**Background**

Hobby shops and school technology clubs want a small battery-driven four-wheel climbing vehicle, sold as a kit. Builders of about ten and up should see how a drive works, then experiment with how the vehicle walks over books and blocks. Ordinary toy cars stop at the first book.

**Goals**

- Climb a 45 mm step from a level floor, indoors on wood or short carpet.
- Travel at 50 mm/s or more on the level.
- Let the builder change both stance and gait between runs, with no tool beyond a screwdriver.
- Keep the working drive in view when the kit is built.
- Go together without glue or soldering.

**Constraints**

- Volume: 20,000 kits a year.
- Supply: one alkaline AA cell (IEC LR6, 1.5 V, up to 14.5 mm across and 50.5 mm long), changed without a tool. A cell put in backwards must not connect.
- Size when built, in any setting: at most 280 mm long and 125 mm wide, to fit the clubs' storage trays.
- Mass with cell: at most 200 g.
- A hand may lean on the vehicle's back with 50 N.
- Children will hold it still with the power on. A short stall must not break the drive.
- It will tumble off the step that it climbs. The cell must still make contact afterwards.
- Factory cost: aim for 10 euros a kit without the cell, with tooling written off over five years.

Processes and suppliers are open.

The designer's answer:

**What a 45 mm step asks for**

1. **Off-centre wheels.** A plain wheel needs its centre above the step's edge. For 7 mm of margin it would be 104 mm across, and it would offer no gait to change. I use 56 mm tyres on wheels that can sit 12 mm off their axle, the two on each axle thrown opposite ways. While one wheel stands at its lowest, the other's centre rises to 28 + 2 × 12 = 52 mm, so it meets the edge below its centre and can roll over it. Sockets at 0, 6 and 12 mm give three gaits.

2. **A bent chassis.** When the edge is under mid-length, it stands 22.5 mm above the line under the tyres. A flat chassis would ground. Two frames therefore fold against a yoke at 14, 29 or 44 degrees each. At 29 degrees the middle shaft stands 25 mm above the end axles, and the gear case clears the tyre line by about 27 mm. At 14 degrees it clears by only about 13 mm, so that setting is for low steps.

3. **Torque and speed fix the ratio.**
   - If one tyre carries all 200 g at its farthest reach, the torque is 1.96 N × 40 mm = 0.0784 N m.
   - A 130-size motor gives 0.57 mN m at 7,100 rpm on 1.5 V. At 60 % efficiency the ratio must be at least 230.
   - 50 mm/s on centred wheels needs 17 rpm, so the ratio may be at most 416.

**Driving wheels on a chassis that folds**

4. **Fold on the driven shaft.** With a hinge 10 mm above the shaft, a 15 degree fold would change the distance to an end axle by about 2.5 mm, and the chain to that axle would need a tensioner. I put both folds on the middle shaft's own axis. The distance stays 83.95 mm at every setting.

5. **Chains to the ends.** Gears along 84 mm would add several idlers a side. A motor at each end would double the motors and lose the phase between axles. Two bought 31-link ladder chains of 7.3 mm pitch on equal 8-tooth sprockets keep both axles in step. Overall length at the flattest fold is 168 + 2 × 40 = 248 mm.

6. **Brass bushes carry the folds.** Each is 4.8 mm outside and 3.6 mm inside. It passes through the yoke and both frames into the gear case. The shaft turns inside, and frames and yoke turn outside. The shaft is 3 mm hexagon steel, so wheels and sprockets need no pins or keys.

7. **Arches lock the fold.** With 50 N on the yoke, each end axle carries 25 N at 84 mm, which is 2.1 N m. At the lock's 32.4 mm radius that is 65 N. A 2.9 mm blunt screw takes it as a pin through the frame's lug, and bears on the plastic with 65 / (2.9 × 3) = 7.5 MPa. Moving the screw to another of the arch's three holes changes the stance.

**344 to 1 from one small motor**

8. **Spur gears, not a worm.** At perhaps 35 % efficiency a worm drive would need 393 to 1, almost at the speed limit. With the motor across the vehicle, every shaft is parallel and spur gears suffice: 34/8 × (36/12)³ × 30/10 = 344.25. That gives 0.118 N m at 20.6 rpm.

9. **No clutch.** A stall gives 2.5 mN m × 344.25 × 0.6 = 0.52 N m. The output gear's pitch radius is 9 mm, so its teeth see 57 N. I use module 0.6 there and module 0.5 before it. With 6.6 mm of tooth in mesh and a form factor near 0.3, the stress is about 48 MPa, against some 65 MPa yield for acetal. One chain may see 0.516 / 0.00954 = 54 N, so the frame's inner hanger has a longer root and two braces.

10. **A clear gear case.** It keeps the train in view. The output gear's hub waits in a nest in the far half, so the shaft can be pushed through after the case is closed.

**One cell, put in by a child**

11. **The bay lies across the front frame.** Its weight is then ahead in the climb, and no lead crosses a fold. At the plus end two ribs stand 1.2 mm proud and the terminal's head 0.8 mm, so a reversed cell's flat base stays 0.4 mm away. At the minus end a stop under the spring leaf limits how far a fall can push the cell. Two snap-on straps hold it.

12. **The switch has two poles of 0.5 A, used together.** They cover the 0.66 A of running only while they share it, and one closes before the other. A stall draws about 2.1 A.

**Making 20,000 kits**

The cost aim decides the frame: one moulding, used twice. Its two hangers stand at 23 and 21.1 mm from the centre, so a second frame, turned round, nests beside the first. That saves a large mould.

- **Frames, yoke, arches, wheels, sprockets, spacers, cell box, straps:** injection-moulded ABS. Side cores form the frame's cross bores. The corner wheel's tyre tabs alternate from side to side, so its mould needs none.
- **Case halves and middle wheels:** clear ABS from polished moulds.
- **Gears:** moulded acetal, with gates sunk below the faces that run.
- **Tyres:** moulded elastomer, stretched on by 3 %.
- **Shafts:** nickel-plated hexagon bar, cut and chamfered.
- **Bushes and terminals:** cold-headed brass. **Spring contact:** stamped phosphor bronze.
- **Bought:** motor, switch, chains, gear pins, screws, sleeves, cable tie. Motor and switch come with their leads soldered.

**Building it**

1. Press the terminals into the cell box, slide in the contact, and screw the box to the front frame.
2. Press the pinion on the motor. Fill the far case half with pins, motor and gears, output gear first. Close it with three screws.
3. Screw the gearbox under the frame, pass the switch up through its window and screw it down.
4. Add the rear frame and yoke, slip in the bushes, and push the middle shaft through.
5. Screw on the arches and lock both folds.
6. Fit end axles, sprockets and spacers. Close the chains with the axles in phase.
7. Stretch on the tyres and press on the wheels, with opposite throws on each axle.
8. Connect the leads under their sleeves, close the tie, put in the cell and snap on the straps.

Wheels pull off by hand for a new gait, as yet too stiffly for small hands. The straps unsnap for a new cell.

**Check against the brief**

- **45 mm step:** to be tested, at the middle fold and outermost sockets. Geometry allows it, with a wheel centre at 52 mm against 45. So does torque without the fuse, at 0.118 N m against 0.0784; with the fuse, that is open.
- **50 mm/s:** met by calculation without the fuse that is still to come; with it, to be tested. 20.6 rpm × 176 mm gives 60 mm/s on centred wheels, and throw adds to it.
- **Stance and gait:** stance met, with three folds a frame; how many changes the arches' plastic threads last is to be tested. Gait missed as yet: each corner wheel has three throws, but pushing it on takes an estimated 35 to 80 N, which is hard for small hands. Before release those sockets must grip more lightly; how lightly, without a wheel coming off in a tumble, is to be tested.
- **Drive in view:** met, by the clear gear case and chains outside the frames.
- **No glue or soldering:** met.
- **20,000 a year:** met by the choice of processes.
- **AA cell, no tool, reversal:** met. The bay takes 51.2 × 14.65 mm against the cell's 50.5 × 14.5, the straps unsnap by hand, and a reversed cell stays 0.4 mm off the terminal.
- **280 × 125 mm:** met, 248 × 111 mm over the wheels' hub fins.
- **200 g:** estimated at 175 g; to be weighed.
- **50 N on the back:** to be tested. The arches are the weak spot, at an estimated 34 MPa against some 40 MPa yield for ABS; if they give, their 3 mm web must be thicker.
- **Short stall:** missed as yet, because of the switch and the corner wheels' sockets. The teeth hold by calculation; to be tested. Whether the chains' snap links bear 54 N must be asked of their maker. The corner wheels' sockets are also highly loaded: they are ABS, straight for only 3 mm of their depth, and may see the full 0.52 N m. That length must grow before release; how far is to be worked out. The switch is overloaded while a stall lasts, and there is no fuse, so rechargeable cells are ruled out. A child may still put one in, so before release a self-resetting fuse must come soldered into the lead at the cell's plus end, and the switch must give way to one rated for the full stall current. The fuse's rating and its place beside the cell box, and the new switch's size, window and screw bosses, have to be worked out. The fuse cuts a shorted lead, but at so low a voltage it may not trip in a stall: whether and how soon it does, how hot the motor gets, and the speed and torque that the fuse costs, are to be tested. The model still has the tight corner-wheel sockets with their short straight length and the overloaded switch, and lacks the fuse.
- **Tumble:** to be tested.
- **10 euros:** not costed; quotes for parts and moulds, fuse and new switch included, are needed before release. The shared frame, single motor, bought chains and plain bar shafts serve it.

I accept two more compromises. The 36 mm middle wheels turn as fast as the 56 mm ones, so they scrub when they touch. The chains have no tensioner to take up wear.

design.py (build123d, millimetres) builds the pieces and their assembly, and ends with product, the parts list, where each made piece names the folder of its shop programs. Its other words: bodies: what moves as one, the first standing still; joins: how the copies of a body hold; joints: a tree, each at 0 in the pose drawn; holds_by: the pair that keeps a setting, or hand, or load; flexible: thin and springy; couples: gears, screws, belts and cables; rolls: how it runs on the floor; cables: drawn only; order: each copy with the way it comes from, and how far; show: about six seconds of the product at work; along: threaded on before the wire is fixed; wobbles: wheels off centre; in_place: wound, tied or threaded where it sits; yearly: how many are made in a year; spec: the ratings, loads, sizes and flows of such a product; drives: what moves each axis. Part 1 of 2:

FILE: design.py
"""Four-wheel climbing vehicle kit: two like frames fold about a driven middle shaft, and off-centre wheels walk it over steps.

Chassis coordinates: origin on the middle shaft, the front frame runs toward -x, y lies across, z is up from its deck.
Angles about a shaft count from +x toward +z. "Near" is -y, "far" is +y.
"""
import math

from build123d import *


YEARLY = 20000
DRAFT = 1.0  # usual draft, degrees
LEAST_DRAFT = 0.6  # on rails, hangers and faces that bear
SLOPE, LEAST_SLOPE = math.tan(math.radians(DRAFT)), math.tan(math.radians(LEAST_DRAFT))
LEAD_IN, BORE_LEAD_IN, BLEND = 0.3, 0.2, 0.4
BASE = (Align.CENTER, Align.CENTER, Align.MIN)
TOP = (Align.CENTER, Align.CENTER, Align.MAX)
PIVOT = (0, 0)


def polar(radius, angle, about=(0, 0)):
    return about[0] + radius * math.cos(math.radians(angle)), about[1] + radius * math.sin(math.radians(angle))


# Shafts: 3 mm hexagon bar, drawn to h9
HEX, HEX_SOCKET, HEX_RUN = 3.0, 3.04, 3.7  # across flats; its socket; round bore that it runs in
HEX_LAND, BLIND_LAND = 8, 3  # the straight length of a through socket, and of a blind one
HEX_GRIP, GRIP_RIBS, GRIP_R, GRIP_L = 2.91, 3, 0.4, 3  # between the ribs in a socket, within 0.03; their number, radius and length: a push of 35 to 80 N
MIDDLE_SHAFT_L, END_AXLE_L = 100, 98

# Screws
SMALL_SCREW, SMALL_PILOT, SMALL_CLEAR, SMALL_PITCH = 2.2, 1.75, 2.4, 0.8  # ISO 7049 and ISO 7050 ST2.2
LARGE_SCREW, LARGE_PILOT, LARGE_CLEAR, LARGE_PITCH = 2.9, 2.3, 3.1, 1.1  # ISO 7049 ST2.9
CASE_SCREW_L, SWITCH_SCREW_L, BOX_SCREW_L, BOX_SCREW_HEAD, ARCH_SCREW_L, LOCK_SCREW_L = 9.5, 6.5, 6.5, 4.4, 9.5, 16

# Ladder chain and sprockets
CHAIN_PITCH, CHAIN_LINKS, SPROCKET_TEETH = 7.3, 31, 8
RUNG_D, LINK_PIN_D, LINK_EYE_D, LINK_H, LINK_T, LINK_INSIDE, LINK_PLAY = 2.4, 1.8, 1.95, 3.4, 0.9, 4.9, 0.1
LINK_PIN_PROUD, LINK_RAMP = 0.2, (1.2, 0.9)  # the ramp on each pin's end, along the chain and across
LINK_JOGGLE = (2.6, 4.4)  # the side plates step outward between these stations
PITCH_R = CHAIN_PITCH / 2 / math.sin(math.pi / SPROCKET_TEETH)
CENTRES = (CHAIN_LINKS - SPROCKET_TEETH) * CHAIN_PITCH / 2
CHAIN_Y = 33.6
TOOTH_D, TOOTH_CORE_D, TOOTH_AT, TOOTH_W, DRUM_R, DRUM_IN_R, SPROCKET_WEB = 4.3, 1.6, 9.0, 4.3, 8.3, 6.8, 1.6
HUB_D, HUB_FROM, HUB_TO = 6.2, 28.1, 40.1  # sprocket hubs and spacers, from the centre line

# Frame
RAIL_OUT, RAIL_IN, DECK_Z, RAIL_Z, FRAME_PARTING = 26, 24, 23, 13, 22
FRAME_NOSE, FRAME_END, NOSE_Z, NOSE_HEEL, NOSE_ROUND = -95.5, -0.5, 19, -92, 2.5
SAW_FROM, SAW_PITCH, SAW_TEETH, SAW_DEPTH, SAW_LEAN, SAW_TIP = -63.3, 5, 5, 4.6, 0.5, 0.7
AXLE_Z = 17
AXLE_X = -math.sqrt(CENTRES**2 - AXLE_Z**2)
AXLE_BOSS_D, AXLE_BOSS_IN, AXLE_BOSS_OUT = 6.2, 21, 27.9
END_BAR_X, END_BAR_T, TROUGH_Z, TROUGH_PARTING = -92.4, 1.5, 14.6, 14
TROUGH_RIBS, TROUGH_RIB_T, TROUGH_RIB_L, TROUGH_RIB_H = (-12, 0, 12), 1.1, 5.5, 2.9
RAMP_FOOT, RAMP_HEAD, RAMP_UNDER_FOOT, RAMP_PARTING = -78.5, -65, -77.2, (-78, -66.5)
PLATFORM_Z, PLATFORM_UNDER, PLATFORM_END, DECK_UNDER = 24, 21.5, -31, 21
BED_FROM, BED_TO = -45.5, -32.6  # cross member under the cell box
WINDOW_R = 0.8
NOSE_WINDOW = [(-78.3, 13.5), (-76, 13.5), (-70, 5.5)]  # half outlines; each is mirrored
SWITCH_WINDOW = [(-64, 5.2), (-58, 5.2), (-52.5, 6.3), (BED_FROM, 12)]
ARCH_WINDOW = [(BED_TO, 10.1), (-26.5, 10.1), (-22.5, 8.1), (-13.5, 8.1)]
SIDE_WINDOWS = [[(-77.5, 25.5), (-75, 19.5), (RAMP_HEAD, 12.5), (-54, 12.5), (BED_FROM, 21.5), (BED_FROM, 25.5)],
                [(BED_TO, 25.5), (BED_TO, 13), (-24, 13), (-14, 16.4), (-14, 25.5)],
                [(-9, 3), (-3.2, 3), (-3.2, 13.2), (-9, 13.2)],
                [(-86.3, 17.5), (-79.8, 17.5), (-79.8, 20.4), (-86.3, 20.4)]]
DIMPLES, DIMPLE_D, DIMPLE_H = [(-52.7, 10.3), (-47, 16.5)], 1.6, 0.3
HANGER_T, HANGER_R, PIVOT_BORE = 2.0, 4.3, 5.0
HANGER_YS = (-23, 21.1)  # unequal, so that two frames nest when they face each other
HANGER_BACKS, BRACE_XS, BRACE_T = (-9, -13.5), (-8, -2.5), 1.3  # the inner hanger takes the chain's pull: its root is longer, and two braces tie it to the rail
DOME_X, DOME_Y, DOME_D, DOME_Z, DOME_ROUND, DOME_BLEND, PAD_Z = -6.3, 17.4, 6, 28.5, 1.6, 0.9, 18.5
SMALL_BOSS_D, BOX_BOSS_Z = 4.4, 19  # under the deck
LOCK_R, LUG_ANGLE, LUG_R, LUG_T, LUG_FOOT = 32.4, 12, 3.8, 3.2, (-11.2, -1.2)
LUG = polar(LOCK_R, 90 + LUG_ANGLE)
LUG_RIB_T, LUG_RIB_H, LUG_RIB_L = 1.8, 2.3, 23
LUG_SWEEP = [(-1.4, 27.2), (-3.2, 25.6), (-6.5, 24.7)]  # on one side the ribs sweep up into the lug

# Folds
HALF_FOLD, FOLD_STEP = 29, 15  # each frame against the yoke; from one lock hole to the next
FOLD = 2 * HALF_FOLD
YOKE_OUT, YOKE_IN, YOKE_TOP, YOKE_BAR, YOKE_W, YOKE_ROUND = 27, 24.15, 27.6, 2.6, 4.6, 1.2
HEAD_R, HEAD_T, HEAD_TOP, GUSSET_T, GUSSET_Z, GUSSET_Y = 3.5, 3, 37.4, 1.4, 34.5, 21
HEAD_WALL, CHEEK_W, CHEEK_T = 2.4, 5.6, 1.8  # the cross wall between the ears, and the two cheeks beside it
ARCH_GAP, ARCH_T, ARCH_WEB, ARCH_FLANGE_W, ARCH_RING_D, ARCH_RING_H = 0.15, 5.4, 3, 5, 5.4, 0.4
ARCH_YS = (LUG_T / 2 + ARCH_GAP + ARCH_RING_H, LUG_T / 2 + ARCH_GAP + ARCH_T)  # plain faces: the front arch turns its rings to the lug, the rear one its bosses
LOCK_Y = ARCH_YS[0] + ARCH_T
EAR_YS = (ARCH_YS[0] + ARCH_WEB, ARCH_YS[1] - ARCH_WEB)  # where each arch lies on its ear
HEAD_YS = (EAR_YS[1] - HEAD_T, EAR_YS[0] + HEAD_T)
EAR_BOSS_D, EAR_BOSS_L = 5.8, 7  # through each ear, long enough to cover the screw's end
ARCH_IN, ARCH_UNDER, ARCH_OUT, ARCH_BOSS_D, ARCH_SINK_D = 28, 36.5, 38, 5.8, 3.4
ARCH_HEAD, ARCH_HEEL, ARCH_TAIL = 5.5, -48, -56  # its ends, degrees from the hole at the yoke
ARCH_HOLES = [-HALF_FOLD + k * FOLD_STEP for k in (-1, 0, 1)]
BUSH_D, BUSH_BORE, BUSH_FLANGE_D, BUSH_FLANGE_T, BUSH_EDGE, BUSH_FROM, BUSH_TO = 4.8, 3.6, 6.2, 0.8, 0.2, 13.6, 27.1

# Wheels
TYRE_W, TYRE_ROUND, TYRE_HEEL, TYRE_STRETCH = 3.5, 1.6, 0.4, 0.03
LARGE_TYRE_D, SMALL_TYRE_D, CORNER_Y, MIDDLE_Y = 56, 36, 47.2, 48
RIM_R, RIM_IN_R, RIM_W, RIM_ROUND, DISC_T, SPOKES = 24.4, 22.7, 5.6, 0.6, 2.2, 6
TAB_R, TAB_T, OUTER_TAB, INNER_TAB = 25.5, 1.0, 13, 35  # tabs alternate from side to side; their spans in degrees
WINDOW_FROM, WINDOW_TO, WINDOW_ROOT, WINDOW_TIP, WINDOW_TAPER = 12.2, 21.2, 2.6, 6.6, 12
THROW_STEP, SOCKETS, SOCKET_D, SOCKET_END = 6, 3, 6.3, 40.3
THROW = THROW_STEP * (SOCKETS - 1)
WHEEL_FACE = CORNER_Y + RIM_W / 2
WHEEL_RIB_T, WHEEL_RIB_H, POST_AT, POST_D, POST_H, PIP_D = 1.3, 5, 20.6, 2.2, 1.2, 1.0
CROWN_R, CROWN_T, CROWN_H = 4.5, 1.2, 2.8
FIN_FROM, FIN_R, FIN_T, FIN_H, FIN_TOP, FIN_BULGE = 1, 7.8, 1.3, 5.5, 2.2, 0.7
BEAD_R, BEAD_T, BEAD_H, BEAD_SPAN = 7.3, 1.0, 0.7, 66
MARK_FROM, MARK_TO, MARK_W, MARK_H = 11.5, 19.3, 4.6, 0.5  # the arrow points to the high side
GROOVE_R, LIP_R, MIDDLE_IN_R, MIDDLE_W, GROOVE_FLARE = 14.8, 15.7, 13.2, 5.6, 0.2
MIDDLE_SPOKES, SPOKE_W, SPOKE_T, EYE_AT, EYE_D, EYE_BORE, EYE_H = 4, 3.2, 2, 9, 5.4, 2.8, 5

# Gear train, 344.25 to 1, greased
# It has no clutch: the last stage is coarse and the last two are wide, to bear a stall at about 70 % of the acetal's yield.
MODULE, PRESSURE_ANGLE, SHIFT, DEDENDUM, BACKLASH, TIP_RELIEF = 0.5, 20, 0.35, 1.25, 0.08, 0.04
MOTOR_TEETH, FIRST_TEETH, SMALL_TEETH, LARGE_TEETH = 8, 34, 12, 36
LAST_MODULE, LAST_TEETH, OUTPUT_TEETH = 0.6, 10, 30  # on the same centres as the stages before it
CLOSER = 0.04  # the centres stand this much short, as the load pushes each pair apart by its play
STAGE, FIRST_STAGE = MODULE * (SMALL_TEETH + LARGE_TEETH) / 2 - CLOSER, MODULE * (MOTOR_TEETH + FIRST_TEETH) / 2 - CLOSER
RATIO = FIRST_TEETH / MOTOR_TEETH * (LARGE_TEETH / SMALL_TEETH) ** 3 * OUTPUT_TEETH / LAST_TEETH
PIN_B_ANGLE, PIN_D_ANGLE, PIN_C_ANGLE, MOTOR_ANGLE = 186, 126, 161, 163
PIN_B = polar(STAGE, PIN_B_ANGLE)  # second and fourth gear
PIN_D = polar(STAGE, PIN_D_ANGLE)  # third gear
PIN_C = polar(STAGE, PIN_C_ANGLE, PIN_B)  # first gear
MOTOR_AT = polar(FIRST_STAGE, MOTOR_ANGLE, PIN_C)
GEAR_W, GEAR_L, GEAR_BORE, FOURTH_W, LAST_W, OUTPUT_W = 2.4, 6.9, 2.1, 3.2, 7, 7
GEAR_Y, GEAR_STEP, GEAR_PLAY, STACK_PLAY = -12.1, 3.2, 0.2, 0.1  # first gear; from a gear's back to the next one's; end play to a boss, and between two gears on one pin
SECOND_Y = GEAR_Y + GEAR_STEP
FOURTH_Y = SECOND_Y + GEAR_L + STACK_PLAY
THIRD_Y = FOURTH_Y - GEAR_STEP
COLLAR_D, COLLAR_H = 4.4, 0.3  # a plain thrust face on each pinion's end
GATE_WELL, GATE_WELL_DEPTH = (2.4, 4.2), 0.5  # a ring in each gear's back, in which its gates lie sunk
GEAR_RECESS, GEAR_HUB_R, GEAR_RIM_R = 0.9, 4.3, 6.6
PINION_L, PINION_GRIP = 3.4, 1.91  # its bore has six flats, which crush on the motor's round shaft
OUTPUT_GAP, DRUM_GAP, GEAR_DRUM_D = 1.3, 0.4, 7.8  # the output gear stands clear of the third gear's teeth by 0.9 more than both can float, and clear of the fourth gear's drum
OUTPUT_Y = THIRD_Y + GEAR_L - COLLAR_H + OUTPUT_GAP
FOURTH_L = OUTPUT_Y - DRUM_GAP + LAST_W + COLLAR_H - FOURTH_Y
OUTPUT_WEB, OUTPUT_RIM_R, OUTPUT_HUB_D, OUTPUT_HUB_L = 2, 6.2, 6.2, 9.5
PIN, PIN_SEAT, SHORT_PIN, LONG_PIN = 2, 2.02, 12, 24  # ISO 2338
PIN_ROOM = 0.3  # beyond each end of a pin: the seats take the longest that ISO 2338 allows
PIN_BOSS_D = {SHORT_PIN: 4.2, LONG_PIN: 4.8}
# each pin: place, where it starts, length, and the stretch of it that gears take
PINS = [(PIN_C, -14.3, SHORT_PIN, (GEAR_Y, GEAR_Y + GEAR_L)),
        (PIN_D, -7.6, SHORT_PIN, (THIRD_Y, THIRD_Y + GEAR_L)),
        (PIN_B, -11.5, LONG_PIN, (SECOND_Y, FOURTH_Y + FOURTH_L))]

# Motor: 130 size
MOTOR_RPM, MOTOR_TORQUE, MOTOR_STALL, EFFICIENCY = 7100, 0.00057, 0.0025, 0.6  # at 1.5 V; torques in N m
MOTOR_D, MOTOR_FLATS, MOTOR_L, MOTOR_CAP, MOTOR_SHAFT, MOTOR_SHAFT_OUT, MOTOR_LONG = 20.1, 15.1, 25, 3, 2, 9.4, 38
MOTOR_BOSS_D, MOTOR_BOSS_H, MOTOR_TAIL_D, MOTOR_TAIL_H, BRUSH_W, BRUSH_H, TAG_L, TAG_W, TAG_T = 6.15, 1.7, 10, 2.3, 8.5, 1.4, 3, 2, 0.3

# Gear case
CASE_Y, CASE_SPLIT, CASE_WALL = 14, -2.9, 1.5
CASE_OUTLINE = [(11.4, -8.5), (11.4, 11), (2.5, 20.9), (-13, 20.9), (-19.5, 14), (-33.5, 14), (-39.2, 8.5), (-39.2, 2), (-34.5, -3.2), (-29.5, -7), (-27, -12.7), (7.2, -12.7)]
CASE_ROUND, CASE_RIB_T, CASE_RIB_H = 2.4, 0.9, 1.2
CASE_RIBS = [[(-17, -10.8), (-24.5, -10.8), (-24.5, -4.5), (-17, -4.5), (-17, -10.8), (4, -10.8)], [(-17, -8), (-5, -8)], [(-5, -10.8), (-5, -2.5)]]  # on the near half's face
BUSH_SEAT, BUSH_LAND, BUSH_BOSS_D, BUSH_BOSS_OUT, SHAFT_HOLE = 4.9, 2.8, 7.4, 18.6, 4  # a bush slips in up to a shoulder, and the sprocket keeps it there
NEST_PLAY, NEST_WALL, NEST_H, STOP_D, STOP_BORE = 0.2, 1.2, 4.3, 7, 4.6  # the output gear's nest in the far half, and its stop in the near one
CASE_SCREWS = [((-22.6, 16.6), -80), ((-33.3, -7.4), 53), ((14, -3), 180)]  # place, and the way to the wall
CASE_LUG_D, CASE_LUG_REACH, NEAR_LUG_H, FAR_LUG_H = 5.8, 2.4, 2.8, 8.5
SPIGOT_D, SPIGOT_H, SPIGOT_PLAY = 3.7, 1.1, 0.04  # on each far lug: they locate the near half
EAR_W, EAR_T, EAR_Y = 7, 1.8, 19.7
CRADLE_R, BOSS_PLAY, MOTOR_PLAY, MOTOR_END_PLAY, SHAFT_RELIEF, SLEEVE_OPEN = 6.4, 0.03, 0.05, 0.3, 1.2, 6.5

# Cell box: bay for an IEC LR6 (AA) cell
BOX_X, BOX_AF, BOX_FLAT, BOX_OUT, BOX_IN, BOX_WALL, BOX_FLOOR = -39, 19, 8.4, 29.4, 27.6, 1.8, 2.15
BOX_Z = PLATFORM_Z + BOX_AF / 2
SCOOP, SCOOP_Z, BOX_SLOT_X, BOX_SLOT_W, BOX_SLOT_H, BOX_SCREW_Y = 14, -1.5, 6.4, 1.8, 7, 10
GUARD_X, GUARD_W, GUARD_H, GUARD_Z = 4, 1, 1.2, 7  # two ribs at the plus end keep a reversed cell off the terminal
KEY_W = 1.6  # a rib at the minus end: it keys the contact, and the terminal's head stops on it
CELL_ROOM, BUTT_Z, BUTT_LEAD_IN = 51.2, -3.2, 0.5  # the rib's foot, under the leaf, stops the cell this far from the plus terminal, so that a push or a fall cannot flatten the leaf
CELL_D, CELL_L, CELL_NUB_D, CELL_NUB_H = 14.3, 50.3, 5.1, 1.2
STRAP_Y, STRAP_W, STRAP_T, STRAP_PLAY, STRAP_HOOK, HOOK_PLAY, STRAP_ROOF = 20.6, 3, 1.7, 0.05, 0.7, 0.25, 10.6
STRAP_PAD, STRAP_PAD_Z, NOTCH_Z, NIB_X, KEEPER_R, KEEPER_T, KEEPER_PLAY = 1.4, 5.5, 3, 8, 10, 1.7, 0.15
TERMINAL_D, TERMINAL_L, TERMINAL_HEAD_D, TERMINAL_HEAD_H, TERMINAL_EDGE, TERMINAL_SEAT = 2, 8.6, 4, 0.8, 0.25, 1.97
CONTACT_T, CONTACT_W, CONTACT_R, CONTACT_FOOT, CONTACT_TOP, CONTACT_CORNER = 0.3, 9, 0.6, -6.9, 8, 1.6
CONTACT_LEAN, CONTACT_FREE, CONTACT_LEAF, CONTACT_TAPER_FROM, CONTACT_TIP_W, CONTACT_ROUND = 8, 11, 10.6, 2, 5, 1
CONTACT_SLOT, CONTACT_MOUTH, CONTACT_MOUTH_L, STUD_D, STUD_H = 1.8, 3, 1.2, 1.2, 0.6
CELL_BASE = BOX_IN - TERMINAL_HEAD_H - CELL_L
LEAN_SIN, LEAN_COS = math.sin(math.radians(CONTACT_LEAN)), math.cos(math.radians(CONTACT_LEAN))
STUD_AT = (CONTACT_TOP + (CONTACT_R + CONTACT_T + STUD_H) * LEAN_SIN) / LEAN_COS  # along the leaf: the stud lies on the cell's axis
CONTACT_BRIDGE = BOX_IN + CELL_BASE - (CONTACT_R + CONTACT_T) * (1 + LEAN_COS) - (STUD_AT + STUD_D / 2) * LEAN_SIN - STUD_H * LEAN_COS
SLEEVE_D, SLEEVE_L, SLEEVE_BORE, SLEEVE_Y = 3.8, 3, 1.8, 31

# Slide switch, with two holes 15 mm apart, and wiring
SWITCH_X, SWITCH_HOLES, SWITCH_PLATE, SWITCH_BODY, SWITCH_BOSS_Z = -61, 15, (5.2, 19.5, 0.5), (5.2, 10, 5), 16.5
LEVER, LEVER_TRAVEL, LEVER_SUNK, SWITCH_TAG, SWITCH_TAG_PITCH = (2.8, 3, 4.5), 3, 2, (1.4, 0.4, 3), (2.6, 3)
WIRE_D, TIE_X, TIE_W, TIE_T, TIE_BOW, TIE_HEAD = 1.3, -17.5, 2.5, 0.9, 1.2, (4.4, 3.2, 4.4)

MIDDLE_ANGLE = 8.5  # a corner of the middle shaft's hexagon
FRONT_THROW, REAR_THROW = -59, 106  # from each axle to its near wheel's centre; the far wheel is thrown the other way
FRONT_AXLE = (AXLE_X, AXLE_Z)
AXLE_RISE = math.degrees(math.asin(AXLE_Z / CENTRES))
REAR_AXLE = polar(CENTRES, AXLE_RISE - FOLD)


def both_sides(half):
    """A closed outline from its half at +y."""
    return half + [(x, -y) for x, y in reversed(half)]


def outline(points, plane=Plane.XY, radius=0):
    """A face within the points, its corners rounded if a radius is given."""
    if sum(a[0] * b[1] - a[1] * b[0] for a, b in zip(points, points[1:] + points[:1])) < 0:
        points = points[::-1]
    with BuildSketch(plane) as sketch:
        Polygon(*points, align=None)
        if radius:
            fillet(sketch.vertices(), radius)
    return sketch.sketch


def eye_plate(centre, radius, left, right, plane):
    """A plate that runs from the edge left-right to a round end, tangent on both sides."""
    touches = []
    for corner, hand in ((left, 1), (right, -1)):
        way = math.degrees(math.atan2(corner[1] - centre[1], corner[0] - centre[0]))
        touches.append(polar(radius, way + hand * math.degrees(math.acos(radius / math.dist(corner, centre))), centre))
    middle = math.degrees(math.atan2(2 * centre[1] - left[1] - right[1], 2 * centre[0] - left[0] - right[0]))
    with BuildSketch(plane) as sketch:
        with BuildLine():
            Polyline(touches[0], left, right, touches[1])
            ThreePointArc(touches[1], polar(radius, middle, centre), touches[0])
        make_face()
    return sketch.sketch


def sector(inner, outer, start, end, plane=Plane.XY):
    with BuildSketch(plane) as sketch:
        with BuildLine():
            for r in (inner, outer):
                ThreePointArc(polar(r, start), polar(r, (start + end) / 2), polar(r, end))
            for a in (start, end):
                Line(polar(inner, a), polar(outer, a))
        make_face()
    return sketch.sketch


def post(d, height, slope=SLOPE):
    """A drafted round boss on the current locations, d across at its free end."""
    return Cone(d / 2 + slope * height, d / 2, height, align=BASE)


def pilot(d, depth):
    """A drafted hole for a tapping screw, up from the current locations; d across at half its depth."""
    draft = LEAST_SLOPE * depth / 2
    return Cone(d / 2 + draft, d / 2 - draft, depth, align=BASE, mode=Mode.SUBTRACT)


def hex_socket(depth, through=False, grips=True):
    """The core of a shaft's socket from z = 0 up; each open end has draft and a lead-in.
    The flats carry the torque. Short ribs on every other flat hold it on: the hub's wall springs out over them, so it grips again when it is refitted."""
    land = HEX_LAND if through else BLIND_LAND
    entry = (depth - land) / (2 if through else 1)
    mouth = HEX_SOCKET / math.sqrt(3) + LEAD_IN
    with BuildPart() as core:
        for z, draft in [(0, LEAST_SLOPE * entry), (entry, 0), (entry + land, 0)] + [(depth, LEAST_SLOPE * entry)] * through:
            with BuildSketch(Plane.XY.offset(z)):
                RegularPolygon(HEX_SOCKET / 2 + draft, 6, major_radius=False)
        loft(ruled=True)
        if grips:
            with Locations((0, 0, (depth - GRIP_L) / (2 if through else 1))), PolarLocations(HEX_GRIP / 2 + GRIP_R, GRIP_RIBS, 30):
                Cylinder(GRIP_R, GRIP_L, align=BASE, mode=Mode.SUBTRACT)
        if not through:  # the ribs run on to the mouth at the bar's own size, so that a wheel cannot rock
            with PolarLocations(HEX / 2 + GRIP_R, GRIP_RIBS, 30):
                Cylinder(GRIP_R, depth - GRIP_L, align=BASE, mode=Mode.SUBTRACT)
        Cone(mouth, mouth - 2 * LEAD_IN - 0.1, 2 * LEAD_IN + 0.1, align=BASE)
        if through:
            with Locations((0, 0, depth)):
                Cone(mouth - 2 * LEAD_IN - 0.1, mouth, 2 * LEAD_IN + 0.1, align=TOP)
    return core.part


def rounds_at(part, z, smallest=0):
    """The circular edges at a height, from a radius up."""
    return part.edges().filter_by(GeomType.CIRCLE).filter_by(lambda e: abs(e.arc_center.Z - z) < 1e-4 and e.is_closed and e.radius >= smallest)


def turned(points):
    """A solid of revolution about z from (radius, z) points."""
    with BuildPart() as body:
        revolve(outline(points, Plane.XZ), Axis.Z)
    return body.part


# ---------------------------------------------------------------- chassis

def rail_profile():
    """A side rail seen from the side: nose, saw teeth, square end."""
    teeth = []
    for k in range(SAW_TEETH):
        x = SAW_FROM + k * SAW_PITCH
        teeth += [(x, RAIL_Z), (x + SAW_LEAN, RAIL_Z - SAW_DEPTH), (x + SAW_LEAN + SAW_TIP, RAIL_Z - SAW_DEPTH), (x + SAW_PITCH - SAW_TIP, RAIL_Z)]
    lean = SLOPE * (FRAME_PARTING - RAIL_Z)
    with BuildSketch(Plane.XZ) as side:
        add(outline([(FRAME_END, DECK_Z), (FRAME_NOSE, DECK_Z), (FRAME_NOSE, FRAME_PARTING), (FRAME_NOSE + lean, NOSE_Z), (NOSE_HEEL, RAIL_Z), *teeth,
                     (FRAME_END - lean, RAIL_Z), (FRAME_END, DECK_UNDER)]))
        fillet(side.vertices().filter_by(lambda v: abs(v.Y - NOSE_Z) < 1e-4), NOSE_ROUND)
    return side.sketch


def frame_parting():
    """Where the parting line runs along the inside of a rail: it follows end bar, trough and ramp."""
    return [(FRAME_NOSE - 1, FRAME_PARTING), (END_BAR_X + 0.4, FRAME_PARTING), (END_BAR_X + 1.1, TROUGH_PARTING),
            (RAMP_PARTING[0], TROUGH_PARTING), (RAMP_PARTING[1], FRAME_PARTING), (FRAME_END + 1, FRAME_PARTING)]


def rail():
    low = RAIL_Z - SAW_DEPTH - 1
    with BuildPart() as body:
        loft([outline([(RAIL_OUT, DECK_Z), (RAIL_OUT, FRAME_PARTING), (RAIL_OUT - LEAST_SLOPE * (FRAME_PARTING - low), low), (RAIL_IN + LEAST_SLOPE * (z - low), low),
                       (RAIL_IN, z), (RAIL_IN + LEAST_SLOPE * (DECK_Z - z), DECK_Z)], Plane.YZ.offset(x)) for x, z in frame_parting()], ruled=True)
        extrude(rail_profile(), 2 * RAIL_OUT, both=True, mode=Mode.INTERSECT)
    return body.part


def hanger_slab(y):
    """The drafted slice of the chassis in which a hanger lies."""
    low = -HANGER_R - 1
    thin = HANGER_T / 2 - LEAST_SLOPE * (FRAME_PARTING - low)
    with BuildPart() as slab:
        extrude(outline([(y - HANGER_T / 2, FRAME_PARTING), (y + HANGER_T / 2, FRAME_PARTING), (y + thin, low), (y - thin, low)], Plane.YZ), 1 - min(HANGER_BACKS), both=True)
    return slab.part


def make_frame():
    inside = (RAIL_IN + RAIL_OUT) / 2
    bar_lean = SLOPE * (FRAME_PARTING - RAIL_Z)
    hanger_sides = [eye_plate((0, 0), HANGER_R, (back, DECK_UNDER + 0.3), (FRAME_END, DECK_UNDER + 0.3), Plane.XZ) for back in HANGER_BACKS]
    with BuildPart() as lug:
        extrude(eye_plate(LUG, LUG_R, (LUG_FOOT[1], FRAME_PARTING), (LUG_FOOT[0], FRAME_PARTING), Plane.XZ), LUG_T, both=True)
        top = LUG[1] + LUG_R + 1
        thin = LUG_T / 2 - LEAST_SLOPE * (top - FRAME_PARTING)
        extrude(outline(both_sides([(FRAME_PARTING, LUG_T / 2), (top, thin)]), Plane((0, 0, 0), (0, 0, 1), (-1, 0, 0))), -LUG_FOOT[0] + 1, both=True, mode=Mode.INTERSECT)
    with BuildPart() as axle_boss:
        foot = AXLE_BOSS_D / 2 + 0.15
        extrude(eye_plate(FRONT_AXLE, AXLE_BOSS_D / 2, (AXLE_X + foot, TROUGH_PARTING), (AXLE_X - foot, TROUGH_PARTING), Plane.XZ), -inside)
        extrude(outline([(AXLE_BOSS_IN, TROUGH_PARTING), (AXLE_BOSS_IN + SLOPE * (DECK_Z - TROUGH_PARTING), DECK_Z), (inside, DECK_Z), (inside, TROUGH_PARTING)], Plane.YZ.offset(AXLE_X)),
                AXLE_BOSS_D, both=True, mode=Mode.INTERSECT)
        with Locations(Plane((AXLE_X, AXLE_BOSS_OUT, AXLE_Z), z_dir=(0, -1, 0))):
            Cone(AXLE_BOSS_D / 2 - 0.1, AXLE_BOSS_D / 2 - 0.05, AXLE_BOSS_OUT - inside, align=BASE)
    with BuildPart() as dome:
        post(DOME_D, DOME_Z - FRAME_PARTING)
        Cylinder(DOME_D / 2 + DOME_BLEND + 0.15, DECK_Z - FRAME_PARTING, align=BASE)
        fillet(dome.edges().group_by(Axis.Z)[-1], DOME_ROUND)
        fillet(rounds_at(dome, DECK_Z - FRAME_PARTING).sort_by(SortBy.RADIUS)[0], DOME_BLEND)
    with BuildPart() as lug_rib:
        extrude(outline(both_sides([(FRAME_PARTING, LUG_RIB_L), (DECK_Z, LUG_RIB_L), (DECK_Z + LUG_RIB_H, LUG_T / 2)]), Plane((0, 0, 0), (0, 0, 1), (-1, 0, 0))), LUG_RIB_T / 2, both=True)
        with BuildSketch(Plane.YZ):
            with BuildLine():
                ThreePointArc(*LUG_SWEEP)
                Polyline(LUG_SWEEP[-1], (LUG_SWEEP[0][0], DECK_Z), LUG_SWEEP[0])
            make_face()
        extrude(amount=LUG_RIB_T / 2, both=True)
    hangers = []
    for y, hanger_side in zip(HANGER_YS, hanger_sides):
        with BuildPart() as hanger:
            extrude(hanger_side, RAIL_OUT, both=True)
            add(hanger_slab(y), mode=Mode.INTERSECT)
        hangers.append(hanger.part)
    with BuildPart() as root:  # the outer hanger grows out of its rail
        extrude(hanger_sides[0], inside)
        extrude(rail_profile(), inside, dir=(0, -1, 0), mode=Mode.INTERSECT)
        split(bisect_by=Plane.XZ.offset(-HANGER_YS[0]), keep=Keep.TOP)

    with BuildPart() as frame:
        # deck: end bar, axle trough, ramp, switch platform, end plate
        extrude(outline([(END_BAR_X, FRAME_PARTING), (END_BAR_X + END_BAR_T, FRAME_PARTING), (END_BAR_X + END_BAR_T + 2 * bar_lean, TROUGH_Z), (RAMP_FOOT, TROUGH_Z), (RAMP_HEAD, PLATFORM_Z),
                         (PLATFORM_END, PLATFORM_Z), (PLATFORM_END + 1, DECK_Z), (FRAME_END, DECK_Z), (FRAME_END, DECK_UNDER), (PLATFORM_END + 1, DECK_UNDER), (PLATFORM_END, PLATFORM_UNDER),
                         (RAMP_HEAD, PLATFORM_UNDER), (RAMP_UNDER_FOOT, RAIL_Z), (NOSE_HEEL, RAIL_Z)], Plane.XZ), inside, both=True)
        windows = [both_sides(w) for w in (NOSE_WINDOW, SWITCH_WINDOW, ARCH_WINDOW)] + [[(x, side * y) for x, y in w] for w in SIDE_WINDOWS for side in (1, -1)]
        for window in windows:
            extrude(outline(window, radius=WINDOW_R), 2 * DECK_Z, mode=Mode.SUBTRACT)
        for y in TROUGH_RIBS:
            x = END_BAR_X + END_BAR_T
            extrude(outline([(x, TROUGH_PARTING), (x, TROUGH_Z + TROUGH_RIB_H), (x + TROUGH_RIB_L, TROUGH_Z), (x + TROUGH_RIB_L, TROUGH_PARTING)], Plane.XZ.offset(y)), TROUGH_RIB_T / 2, both=True)
        # rails with their axle bosses
        for part in (rail(), axle_boss.part):
            add([part, part.mirror(Plane.XZ)])
        # hangers for the pivot, lug for the arch
        add([*hangers, root.part, lug.part])
        for x in BRACE_XS:
            half = BRACE_T / 2
            extrude(outline([(x + side * wide, z) for side in (1, -1) for wide, z in [(half + bar_lean, FRAME_PARTING), (half, RAIL_Z)][::side]], Plane.XZ.offset(-inside)), inside - HANGER_YS[1], dir=(0, -1, 0))
        with Locations((LUG_FOOT[0] + LUG_RIB_T / 2, 0), (LUG_FOOT[1] - LUG_RIB_T / 2, 0)):
            add(lug_rib.part)
        # screw bosses for the gear case, the switch and the cell box
        with Locations(*[(DOME_X, side * DOME_Y, FRAME_PARTING) for side in (1, -1)]):
            add(dome.part)
        for x, y, foot in ((DOME_X, DOME_Y, PAD_Z), (SWITCH_X, SWITCH_HOLES / 2, SWITCH_BOSS_Z), (BOX_X, BOX_SCREW_Y, BOX_BOSS_Z)):
            with Locations(*[Plane((x, side * y, FRAME_PARTING), z_dir=(0, 0, -1)) for side in (1, -1)]):
                post(SMALL_BOSS_D, FRAME_PARTING - foot, LEAST_SLOPE)
        with Locations(*[(DOME_X, side * DOME_Y, PAD_Z) for side in (1, -1)]):
            pilot(SMALL_PILOT, CASE_SCREW_L - EAR_T + 0.7)
        for x, y, depth in ((SWITCH_X, SWITCH_HOLES / 2, SWITCH_SCREW_L), (BOX_X, BOX_SCREW_Y, PLATFORM_Z - BOX_BOSS_Z)):
            with Locations(*[Plane((x, side * y, PLATFORM_Z), z_dir=(0, 0, -1)) for side in (1, -1)]):
                pilot(SMALL_PILOT, depth)
        with Locations(*[(x, side * y, PLATFORM_Z) for x, y in DIMPLES for side in (1, -1)]):
            Cylinder(DIMPLE_D / 2, DIMPLE_H, align=TOP, mode=Mode.SUBTRACT)
        # cross bores
        for (x, z), d, length in ((FRONT_AXLE, HEX_RUN, 2 * AXLE_BOSS_OUT), ((0, 0), PIVOT_BORE, 2 * RAIL_OUT), (LUG, LARGE_CLEAR, LUG_T)):
            with Locations(Plane((x, 0, z), z_dir=(0, 1, 0))):
                Cylinder(d / 2, length, mode=Mode.SUBTRACT)
        with Locations(*[Plane((AXLE_X, side * AXLE_BOSS_OUT, AXLE_Z), z_dir=(0, -side, 0)) for side in (1, -1)]):
            Cone(HEX_RUN / 2 + LEAD_IN, HEX_RUN / 2, LEAD_IN, align=BASE, mode=Mode.SUBTRACT)
    return frame.part


def make_yoke():
    """The stirrup between the frames. x lies across the vehicle, y points away from the pivot, z fore and aft."""
    side_view = Plane((0, 0, 0), (0, 0, 1), (-1, 0, 0))
    ear, height = LOCK_R * math.sin(math.radians(LUG_ANGLE)), LOCK_R * math.cos(math.radians(LUG_ANGLE))
    root = YOKE_TOP - YOKE_BAR / 2
    near, far = HEAD_YS
    with BuildPart() as head:  # two staggered ears, one for each arch, on a cross wall
        with BuildSketch(side_view):
            with BuildLine():
                for hand in (1, -1):
                    under, over = (hand * (ear + 1), height - HEAD_R + 0.15), (hand * (ear + 0.3), height + HEAD_R - 0.1)
                    Polyline((0, root), (hand * (YOKE_W / 2 - 0.2), root), under)
                    ThreePointArc(under, (hand * (ear + HEAD_R), height), over)
                    Polyline(over, (hand * (CHEEK_W / 2 + 0.1), height + HEAD_R), (hand * (CHEEK_W / 2 - 0.1), HEAD_TOP - 0.1), (0, HEAD_TOP))
            make_face()
        extrude(amount=YOKE_OUT, both=True)
        end = ear + HEAD_R + 1
        lean = LEAST_SLOPE * end
        half = [(near, 0), (near + 0.05, -CHEEK_W / 2), (near + CHEEK_T - 0.05, -CHEEK_W / 2), (near + CHEEK_T, -HEAD_WALL / 2), (EAR_YS[0] - lean / 2, -HEAD_WALL / 2), (EAR_YS[0] + lean / 2, -end), (far - lean, -end)]
        extrude(outline(half + [(near + far - x, -z) for x, z in half], Plane.XZ), 2 * LOCK_R, both=True, mode=Mode.INTERSECT)
        with Locations(((near + far) / 2, height + HEAD_R + 0.1)):
            Box(far - near - 2 * CHEEK_T + 0.2, HEAD_R, 2 * CHEEK_W, align=(Align.CENTER, Align.MIN, Align.CENTER), mode=Mode.SUBTRACT)
    with BuildPart() as yoke:
        with BuildSketch() as stirrup:
            low = -HANGER_R - 1
            add(outline([(side * x, y) for side in (1, -1) for x, y in [(YOKE_IN, YOKE_TOP - YOKE_BAR), (YOKE_IN, low), (YOKE_OUT, low), (YOKE_OUT, YOKE_TOP)][::side]]))
            fillet(stirrup.vertices().filter_by(lambda v: v.Y > 0), YOKE_ROUND)
        extrude(amount=HANGER_R + 0.5, taper=DRAFT)
        mirror(about=Plane.XY)
        with BuildSketch(side_view):
            Rectangle(YOKE_W, 2 * YOKE_TOP, align=(Align.CENTER, Align.MIN))
            Circle(HANGER_R)
        extrude(amount=YOKE_OUT + 1, both=True, mode=Mode.INTERSECT)
        add(head.part)
        seats = [Plane((EAR_YS[0], height, -ear), z_dir=(1, 0, 0)), Plane((EAR_YS[1], height, ear), z_dir=(-1, 0, 0))]
        with Locations(*[seat.offset(1) for seat in seats]):
            post(EAR_BOSS_D, EAR_BOSS_L - 1)
        extrude(outline([(-GUSSET_Y, root), (-GUSSET_Y, YOKE_TOP), (near + 0.5, GUSSET_Z), (far - 0.5, GUSSET_Z), (GUSSET_Y, YOKE_TOP), (GUSSET_Y, root)]), GUSSET_T / 2, both=True)
        with Locations(*[seat.offset(EAR_BOSS_L).reverse() for seat in seats]):
            pilot(LARGE_PILOT, EAR_BOSS_L + 0.1)
        with Locations(Plane.YZ):
            Cylinder(PIVOT_BORE / 2, 2 * YOKE_OUT + 1, mode=Mode.SUBTRACT)
    return yoke.part


def make_arch():
    """The link from the yoke to a frame, about the pivot: plain face at z = 0, bosses up, rings and flange down.
    The lock screw threads into one of the three bosses, and its blunt end stands as a pin through the frame's lug."""
    with BuildPart() as flange:
        reach = ARCH_FLANGE_W - ARCH_WEB
        section = [(ARCH_UNDER, 0), (ARCH_OUT, 0), (ARCH_OUT - SLOPE * reach, -reach), (ARCH_UNDER + SLOPE * reach, -reach)]
        revolve(outline(section, Plane.XZ.rotated((0, 0, ARCH_TAIL))), Axis.Z, ARCH_HEAD - ARCH_TAIL)
    with BuildPart() as arch:
        with BuildSketch():
            with BuildLine():
                ThreePointArc(polar(ARCH_OUT, ARCH_TAIL), polar(ARCH_OUT, -HALF_FOLD), polar(ARCH_OUT, ARCH_HEAD))
                Line(polar(ARCH_OUT, ARCH_HEAD), polar(ARCH_IN, ARCH_HEAD))
                ThreePointArc(polar(ARCH_IN, ARCH_HEAD), polar(ARCH_IN, -HALF_FOLD), polar(ARCH_IN, ARCH_HEEL))
                Polyline(polar(ARCH_IN, ARCH_HEEL), polar(ARCH_UNDER, ARCH_TAIL), polar(ARCH_OUT, ARCH_TAIL))
            make_face()
        extrude(amount=ARCH_WEB, dir=(0, 0, 1))
        add(flange.part)
        with Locations(*[(*polar(LOCK_R, a), ARCH_WEB) for a in ARCH_HOLES]):
            post(ARCH_BOSS_D, ARCH_T - ARCH_WEB)
        fillet(rounds_at(arch, ARCH_WEB), BLEND)
        with Locations(*[(*polar(LOCK_R, a), -ARCH_RING_H) for a in ARCH_HOLES]):
            Cone(ARCH_RING_D / 2 - LEAD_IN, ARCH_RING_D / 2, ARCH_RING_H, align=BASE)
            pilot(LARGE_PILOT, ARCH_RING_H + ARCH_T)
            Cone(ARCH_SINK_D / 2, LARGE_PILOT / 2, LEAD_IN, align=BASE, mode=Mode.SUBTRACT)
        with Locations((LOCK_R, 0)):
            Cylinder(LARGE_CLEAR / 2, ARCH_WEB, align=BASE, mode=Mode.SUBTRACT)
    return arch.part


def make_bush():
    """Flanged brass bush: the shaft runs in it, frames and yoke turn on it. Its flange, on z = 0, is caught between yoke and sprocket."""
    length = BUSH_TO - BUSH_FROM
    with BuildPart() as bush:
        revolve(outline([(BUSH_BORE / 2, -length), (BUSH_D / 2 - BUSH_EDGE, -length), (BUSH_D / 2, 2 * BUSH_EDGE - length), (BUSH_D / 2, 0), (BUSH_FLANGE_D / 2, 0),
                         (BUSH_FLANGE_D / 2, BUSH_FLANGE_T), (BUSH_BORE / 2 + LEAD_IN, BUSH_FLANGE_T), (BUSH_BORE / 2, BUSH_FLANGE_T - LEAD_IN)], Plane.XZ), Axis.Z)
    return bush.part


def hex_bar(flats, length):
    """Hexagon bar from z = 0, both ends chamfered down to the flats."""
    corner = flats / math.sqrt(3) + 0.05
    end = flats / 2 - 0.15
    with BuildPart() as bar:
        with BuildSketch():
            RegularPolygon(flats / 2, 6, major_radius=False)
        extrude(amount=length)
        add(turned([(0, 0), (end, 0), (corner, corner - end), (corner, length - corner + end), (end, length), (0, length)]), mode=Mode.INTERSECT)
    return bar.part


def make_middle_shaft():
    return hex_bar(HEX, MIDDLE_SHAFT_L)


def make_end_axle():
    return hex_bar(HEX, END_AXLE_L)


# ---------------------------------------------------------------- wheels and chains

def make_corner_wheel():
    """Outer face at z = 0; the three sockets lie along -x, and the arrow points to +x."""
    crown, socket_h = SLOPE * RIM_W / 2, WHEEL_FACE - SOCKET_END
    with BuildPart() as window:
        with BuildSketch(Plane.XY.offset(-DISC_T)) as opening:
            tip = math.sqrt(WINDOW_TO**2 - WINDOW_TIP**2)
            with BuildLine():
                Polyline((tip, WINDOW_TIP), (WINDOW_FROM, WINDOW_ROOT), (WINDOW_FROM, -WINDOW_ROOT), (tip, -WINDOW_TIP))
                ThreePointArc((tip, -WINDOW_TIP), (WINDOW_TO, 0), (tip, WINDOW_TIP))
            make_face()
            fillet(opening.vertices(), WINDOW_R)
        extrude(amount=DISC_T, taper=-WINDOW_TAPER)
    with BuildPart() as rib:
        foot, tip = -DISC_T + 0.5, -DISC_T - WHEEL_RIB_H
        extrude(outline([(0, foot), (POST_AT, foot), (POST_AT, -DISC_T - 0.4), (SOCKET_D / 2, tip), (0, tip)], Plane.XZ), WHEEL_RIB_T, both=True)
        extrude(outline([(side * (WHEEL_RIB_T / 2 - thin), z) for side in (1, -1) for thin, z in [(0, foot), (SLOPE * WHEEL_RIB_H, tip)][::side]], Plane.YZ), RIM_R, both=True, mode=Mode.INTERSECT)
        with Locations(Plane((POST_AT, 0, foot), z_dir=(0, 0, -1))):
            post(POST_D, POST_H + 0.5)
    with BuildPart() as fin:
        with BuildSketch(Plane.XZ):
            with BuildLine():
                Polyline((FIN_TOP, FIN_H), (FIN_FROM + SLOPE * FIN_H, FIN_H), (FIN_FROM, -0.5), (FIN_R + 0.1, -0.5), (FIN_R, 0.5))
                SagittaArc((FIN_TOP, FIN_H), (FIN_R, 0.5), FIN_BULGE)
            make_face()
        extrude(amount=FIN_T, both=True)
        extrude(outline([(side * (FIN_T / 2 - thin), z) for side in (1, -1) for thin, z in [(0, -0.5), (SLOPE * FIN_H, FIN_H)][::side]], Plane.YZ), RIM_R, both=True, mode=Mode.INTERSECT)
    with BuildPart() as wheel:
        # disc and rim
        revolve(outline([(0, 0), (RIM_R - crown, 0), (RIM_R, -RIM_W / 2), (RIM_R - crown, -RIM_W), (RIM_IN_R + 0.2, -RIM_W), (RIM_IN_R, -DISC_T), (0, -DISC_T)], Plane.XZ), Axis.Z)
        fillet(rounds_at(wheel, -DISC_T), BLEND)
        fillet(rounds_at(wheel, 0), RIM_ROUND)
        for k in range(SPOKES):
            spoke, gap = k * 360 / SPOKES, (k + 0.5) * 360 / SPOKES
            add(window.part.rotate(Axis.Z, gap), mode=Mode.SUBTRACT)
            extrude(sector(RIM_R - 2 * RIM_ROUND, TAB_R, spoke - OUTER_TAB / 2, spoke + OUTER_TAB / 2), TAB_T, dir=(0, 0, -1))
            extrude(sector(RIM_R - 0.5, TAB_R, gap - INNER_TAB / 2, gap + INNER_TAB / 2, Plane.XY.offset(-RIM_W)), TAB_T, dir=(0, 0, 1))
            for middle, span, way in ((spoke, OUTER_TAB, 1), (gap, INNER_TAB, -1)):  # behind each tab the rim runs straight to its crown
                extrude(sector(RIM_R - 0.5, RIM_R, middle - span / 2, middle + span / 2, Plane.XY.offset(-RIM_W / 2)), RIM_W / 2 - TAB_T, dir=(0, 0, way))
        # inner side: ribs and sockets
        with PolarLocations(0, SPOKES):
            add(rib.part)
        with Locations(*[Plane((-k * THROW_STEP, 0, -DISC_T / 2), z_dir=(0, 0, -1)) for k in range(SOCKETS)]):
            post(SOCKET_D, socket_h - DISC_T / 2)
        with Locations(*[(-k * THROW_STEP, 0, -socket_h) for k in range(SOCKETS)]):
            add(hex_socket(END_AXLE_L / 2 - SOCKET_END), mode=Mode.SUBTRACT)
        # outer side: crown, three fins, three beads, arrow, pips
        revolve(outline([(CROWN_R - CROWN_T, 0), (CROWN_R, 0), (CROWN_R - 0.1, CROWN_H), (CROWN_R - CROWN_T + 0.1, CROWN_H)], Plane.XZ), Axis.Z)
        with PolarLocations(0, 3):
            add(fin.part)
        for a in (60, 180, 300):
            extrude(sector(BEAD_R - BEAD_T, BEAD_R, a - BEAD_SPAN / 2, a + BEAD_SPAN / 2), BEAD_H, dir=(0, 0, 1))
        extrude(outline(both_sides([(MARK_FROM, MARK_W / 2), (MARK_TO, 0.3)])), MARK_H)
        with PolarLocations(POST_AT, SPOKES):
            Cylinder(PIP_D / 2, PIP_D / 2, align=TOP, mode=Mode.SUBTRACT)
    return wheel.part


def make_middle_wheel():
    """Clear four-spoke wheel; the tyre's middle is z = 0, and +z is outward."""
    face, groove, hub_end = MIDDLE_W / 2, TYRE_W / 2, SOCKET_END - MIDDLE_Y
    inward = Plane((0, 0, face), z_dir=(0, 0, -1))
    with BuildPart() as wheel:
        revolve(outline([(MIDDLE_IN_R, face), (LIP_R, face), (LIP_R, groove + GROOVE_FLARE), (GROOVE_R, groove), (GROOVE_R, -groove), (LIP_R, -groove - GROOVE_FLARE), (LIP_R, -face),
                         (MIDDLE_IN_R + SLOPE * MIDDLE_W, -face)], Plane.XZ), Axis.Z)
        with BuildSketch(Plane.XY.offset(face)):
            with PolarLocations((MIDDLE_IN_R + 1) / 2, MIDDLE_SPOKES, 45):
                Rectangle(MIDDLE_IN_R + 1, SPOKE_W)
        extrude(amount=-SPOKE_T)
        with Locations(inward):
            post(HUB_D, face - hub_end)
            with PolarLocations(EYE_AT, MIDDLE_SPOKES, 45):
                post(EYE_D, EYE_H)
                Cone(EYE_BORE / 2, EYE_BORE / 2 + SLOPE * EYE_H, EYE_H, align=BASE, mode=Mode.SUBTRACT)
        with Locations((0, 0, hub_end)):
            add(hex_socket(face - hub_end, through=True), mode=Mode.SUBTRACT)
    return wheel.part


def tyre(outside, seat):
    """A slim ring tyre. Its bore is 3 % smaller than its seat; the tread is drawn as it stands when stretched on"""
    bore = seat * (1 - TYRE_STRETCH)
    with BuildPart() as ring:
        with BuildSketch(Plane.XZ) as section:
            with Locations((bore, 0)):
                Rectangle(outside / 2 - bore, TYRE_W, align=(Align.MIN, Align.CENTER))
            fillet(section.vertices().group_by(Axis.X)[-1], TYRE_ROUND)
            fillet(section.vertices().group_by(Axis.X)[0], TYRE_HEEL)
        revolve(axis=Axis.Z)
    return ring.part


def make_large_tyre():
    return tyre(LARGE_TYRE_D, RIM_R)


def make_small_tyre():
    return tyre(SMALL_TYRE_D, GROOVE_R)


def make_sprocket():
    """The chain's middle is z = 0, and +z is outward. A tooth and a corner of the socket point to +x."""
    half = TOOTH_W / 2
    with BuildPart() as sprocket:
        Cone(DRUM_R, DRUM_R - SLOPE * half, half, align=BASE)
        with PolarLocations(TOOTH_AT, SPROCKET_TEETH):
            Cone(TOOTH_D / 2, TOOTH_D / 2 - 3 * SLOPE * half, half, align=BASE)
            with Locations((0, 0, SPROCKET_WEB / 2)):
                Cylinder(TOOTH_CORE_D / 2, half, align=BASE, mode=Mode.SUBTRACT)
        with Locations((0, 0, SPROCKET_WEB / 2)):
            Cone(DRUM_IN_R - 0.2, DRUM_IN_R - 0.1, half - SPROCKET_WEB / 2, align=BASE, mode=Mode.SUBTRACT)
        mirror(about=Plane.XY)
        post(HUB_D, HUB_TO - CHAIN_Y)
        with Locations(Plane.XY.rotated((180, 0, 0))):
            post(HUB_D, CHAIN_Y - HUB_FROM)
        fillet([edge for side in (1, -1) for edge in rounds_at(sprocket, side * SPROCKET_WEB / 2, HUB_D / 2)], BLEND)
        with Locations((0, 0, HUB_FROM - CHAIN_Y)):
            add(hex_socket(HUB_TO - HUB_FROM, through=True), mode=Mode.SUBTRACT)
    return sprocket.part


def make_spacer():
    length = HUB_TO - HUB_FROM
    with BuildPart() as spacer:
        post(HUB_D - 0.3, length, LEAST_SLOPE)
        add(hex_socket(length, through=True), mode=Mode.SUBTRACT)
    return spacer.part


def chain_link():
    """One link of the ladder: a rung with two pins, and side plates that step out round the next rung. They spring over the ramps on its pins."""
    inner, outer, end = LINK_INSIDE / 2, LINK_INSIDE / 2 + LINK_T + LINK_PLAY, CHAIN_PITCH + LINK_H
    with BuildPart() as link:
        extrude(outline([(-LINK_H, inner), (LINK_JOGGLE[0] + 0.4, inner), (LINK_JOGGLE[1] + 0.4, outer), (end, outer), (end, outer + LINK_T), (LINK_JOGGLE[1], outer + LINK_T),
                         (LINK_JOGGLE[0], inner + LINK_T), (-LINK_H, inner + LINK_T)], Plane.XZ), LINK_H, both=True)
        with BuildSketch():
            with Locations((CHAIN_PITCH / 2, 0)):
                SlotCenterToCenter(CHAIN_PITCH, LINK_H)
            with Locations((CHAIN_PITCH, 0)):
                Circle(LINK_EYE_D / 2, mode=Mode.SUBTRACT)
        extrude(amount=CHAIN_PITCH, mode=Mode.INTERSECT)
        mirror(about=Plane.XY)
        Cylinder(RUNG_D / 2, LINK_INSIDE + LINK_T)
        tip, back = outer + LINK_T + LINK_PIN_PROUD, -LINK_PIN_D / 2 - 0.1
        with BuildPart():
            Cylinder(LINK_PIN_D / 2, 2 * tip)
            extrude(outline(both_sides([(back, tip - LINK_RAMP[1]), (back + LINK_RAMP[0], tip), (LINK_PIN_D, tip)]), Plane.XZ), LINK_PIN_D, both=True, mode=Mode.INTERSECT)
    return link.part.solid()

def make_chain():
    """The closed loop round a sprocket at the origin and one at x = CENTRES."""
    step, run, wrap = 360 / SPROCKET_TEETH, CENTRES / CHAIN_PITCH, SPROCKET_TEETH / 2
    first = ((90 - (MIDDLE_ANGLE + FOLD - AXLE_RISE)) / step + 0.5) % 1  # the rungs lie midway between the teeth
    pins = []
    for s in ((first + k) % CHAIN_LINKS for k in range(CHAIN_LINKS)):
        if s < run:
            pins.append(Vector(s * CHAIN_PITCH, PITCH_R))
        elif s < run + wrap:
            pins.append(Vector(polar(PITCH_R, 90 - (s - run) * step, (CENTRES, 0))))
        elif s < 2 * run + wrap:
            pins.append(Vector(CENTRES - (s - run - wrap) * CHAIN_PITCH, -PITCH_R))
        else:
            pins.append(Vector(polar(PITCH_R, -90 - (s - 2 * run - wrap) * step)))
    link = chain_link().moved(Pos(-CHAIN_PITCH / 2, 0))
    return Part(Compound([link.moved(Location((p + q) / 2, (0, 0, math.degrees(math.atan2(q.Y - p.Y, q.X - p.X))))) for p, q in zip(pins, pins[1:] + pins[:1])]).wrapped)


# ---------------------------------------------------------------- gearbox

def tip_radius(teeth, module=MODULE):
    return module * (teeth / 2 + 1 + (SHIFT if teeth <= SMALL_TEETH else -SHIFT)) - TIP_RELIEF * (teeth < LARGE_TEETH)


def gear_face(teeth, module=MODULE):
    """An involute gear with a tooth on +x. Pinions are shifted out, and wheels in by as much."""
    shift = SHIFT if teeth <= SMALL_TEETH else -SHIFT
    alpha, pitch = math.radians(PRESSURE_ANGLE), module * teeth / 2
    base, tip, root = pitch * math.cos(alpha), tip_radius(teeth, module), pitch + module * (shift - DEDENDUM)
    thick = module * (math.pi / 2 + 2 * shift * math.tan(alpha)) - BACKLASH / 2

    def flank(r):
        phi = math.acos(min(base / r, 1))
        return math.degrees(thick / 2 / pitch + math.tan(alpha) - alpha - math.tan(phi) + phi)

    low = max(base, root + 0.1)
    radii = low, 0.6 * low + 0.4 * tip, tip
    edges = []
    for k in range(teeth):
        a, b = k * 360 / teeth, (k + 1) * 360 / teeth
        edges += [Edge.make_three_point_arc(*[polar(r, a + hand * flank(r)) for r in radii]) for hand in (-1, 1)]
        edges.append(Edge.make_line(polar(tip, a - flank(tip)), polar(tip, a + flank(tip))))
        edges.append(Edge.make_three_point_arc(polar(low, a + flank(low)), polar(root, (a + b) / 2), polar(low, b - flank(low))))
    return Face(Wire(edges))


def bore_lead_in(d, z):
    with Locations((0, 0, z)):
        Cone(d / 2 + BORE_LEAD_IN, d / 2, BORE_LEAD_IN, align=BASE, mode=Mode.SUBTRACT)


def ring_recess(inner, outer, z, depth):
    """A drafted ring sunk into the face at z: upward, or downward if the depth is negative."""
    revolve(outline([(inner, z), (outer, z), (outer - 0.1, z + depth), (inner + 0.1, z + depth)], Plane.XZ), Axis.Z, mode=Mode.SUBTRACT)


def compound_gear(teeth, width=GEAR_W, length=GEAR_L, pinion=(SMALL_TEETH, MODULE), drum=0):
    """A wheel on z = 0 with a pinion on it, which may stand on a plain drum. It runs on the middle of its back and on its collar."""
    with BuildPart() as gear:
        extrude(gear_face(teeth), width, dir=(0, 0, 1))
        ring_recess(GEAR_HUB_R, GEAR_RIM_R, width, -GEAR_RECESS)
        extrude(gear_face(*pinion), length - COLLAR_H, dir=(0, 0, 1))
        if drum:
            post(GEAR_DRUM_D, drum)
        Cylinder(COLLAR_D / 2, length, align=BASE)
        ring_recess(*GATE_WELL, 0, GATE_WELL_DEPTH)
        Cylinder(GEAR_BORE / 2, length, align=BASE, mode=Mode.SUBTRACT)
        bore_lead_in(GEAR_BORE, 0)
        with Locations(Plane((0, 0, length), z_dir=(0, 0, -1))):
            bore_lead_in(GEAR_BORE, 0)
    return gear.part


def make_first_gear():
    return compound_gear(FIRST_TEETH)


def make_compound_gear():
    return compound_gear(LARGE_TEETH)


def make_fourth_gear():
    return compound_gear(LARGE_TEETH, FOURTH_W, FOURTH_L, (LAST_TEETH, LAST_MODULE), OUTPUT_Y - DRUM_GAP - FOURTH_Y)


def make_pinion():
    with BuildPart() as pinion:
        extrude(gear_face(MOTOR_TEETH), PINION_L, dir=(0, 0, 1))
        with BuildSketch():
            RegularPolygon(PINION_GRIP / 2, 6, major_radius=False)
        extrude(amount=PINION_L, mode=Mode.SUBTRACT)
    return pinion.part


def make_output_gear():
    """Its hexagon bore slides on the middle shaft. The case holds it endwise, and its hub stands in the far half's nest until the shaft comes."""
    with BuildPart() as gear:
        extrude(gear_face(OUTPUT_TEETH, LAST_MODULE), OUTPUT_W, dir=(0, 0, 1))
        hub, deep = OUTPUT_HUB_D / 2, (OUTPUT_W - OUTPUT_WEB) / 2
        ring_recess(hub, OUTPUT_RIM_R, 0, deep)
        with Locations((0, 0, OUTPUT_W - deep)):
            Cone(OUTPUT_RIM_R - 0.1, OUTPUT_RIM_R, deep, align=BASE, mode=Mode.SUBTRACT)
            post(OUTPUT_HUB_D, OUTPUT_HUB_L - OUTPUT_W + deep, LEAST_SLOPE)
        chamfer(rounds_at(gear, OUTPUT_HUB_L), BORE_LEAD_IN)
        add(hex_socket(OUTPUT_HUB_L, through=True, grips=False), mode=Mode.SUBTRACT)
    return gear.part


def in_case(side, point):
    """A chassis point (x, z) as a case half sees it. side: -1 near, 1 far; each half stands on the split, z = 0."""
    return point[0], -side * point[1]


def case_body(side, wall=0):
    """The drafted outside of a case half or, with a wall, the room inside that wall."""
    depth = CASE_Y - side * CASE_SPLIT - wall
    with BuildPart() as body:
        for z in (0, depth):
            inset = wall + LEAST_SLOPE * z
            with BuildSketch(Plane.XY.offset(z)) as plan:
                add(outline([in_case(side, p) for p in CASE_OUTLINE]))
                offset(amount=-inset - 1, kind=Kind.INTERSECTION)
                offset(amount=1, kind=Kind.INTERSECTION)
                fillet(plan.vertices(), CASE_ROUND - inset)
        loft(ruled=True)
    return body.part


def motor_sleeve(wall, open_at, length, draft=LEAST_DRAFT):
    """The motor's outline grown by wall and drafted from the split, in the far case half."""
    grown = wall + MOTOR_PLAY + LEAST_SLOPE * MOTOR_L
    with BuildPart() as body:
        with BuildSketch():
            with Locations(Location(in_case(1, MOTOR_AT), -MOTOR_ANGLE)):
                Circle(MOTOR_D / 2 + grown)
                with Locations((open_at, 0)):
                    Rectangle(open_at + MOTOR_FLATS / 2 + grown, 2 * MOTOR_D, align=(Align.MAX, Align.CENTER), mode=Mode.INTERSECT)
        extrude(amount=length, taper=draft)
    return body.part


def output_stop(floor, tip):
    """Half a tube round the shaft, from the near half's floor to the output gear's hub. It is open toward the other gears."""
    toward = Plane.XZ.rotated((0, 0, (PIN_B_ANGLE + PIN_D_ANGLE) / 2))
    lean = LEAST_SLOPE * (floor - tip)
    with BuildPart() as stop:
        with Locations(Plane((0, 0, floor), z_dir=(0, 0, -1))):
            post(STOP_D, floor - tip, LEAST_SLOPE)
            Cone(STOP_BORE / 2 - lean, STOP_BORE / 2, floor - tip, align=BASE, mode=Mode.SUBTRACT)
        extrude(outline([(0, tip), (STOP_D, tip), (STOP_D, floor), (lean, floor)], toward), STOP_D, both=True, mode=Mode.SUBTRACT)
    return stop.part
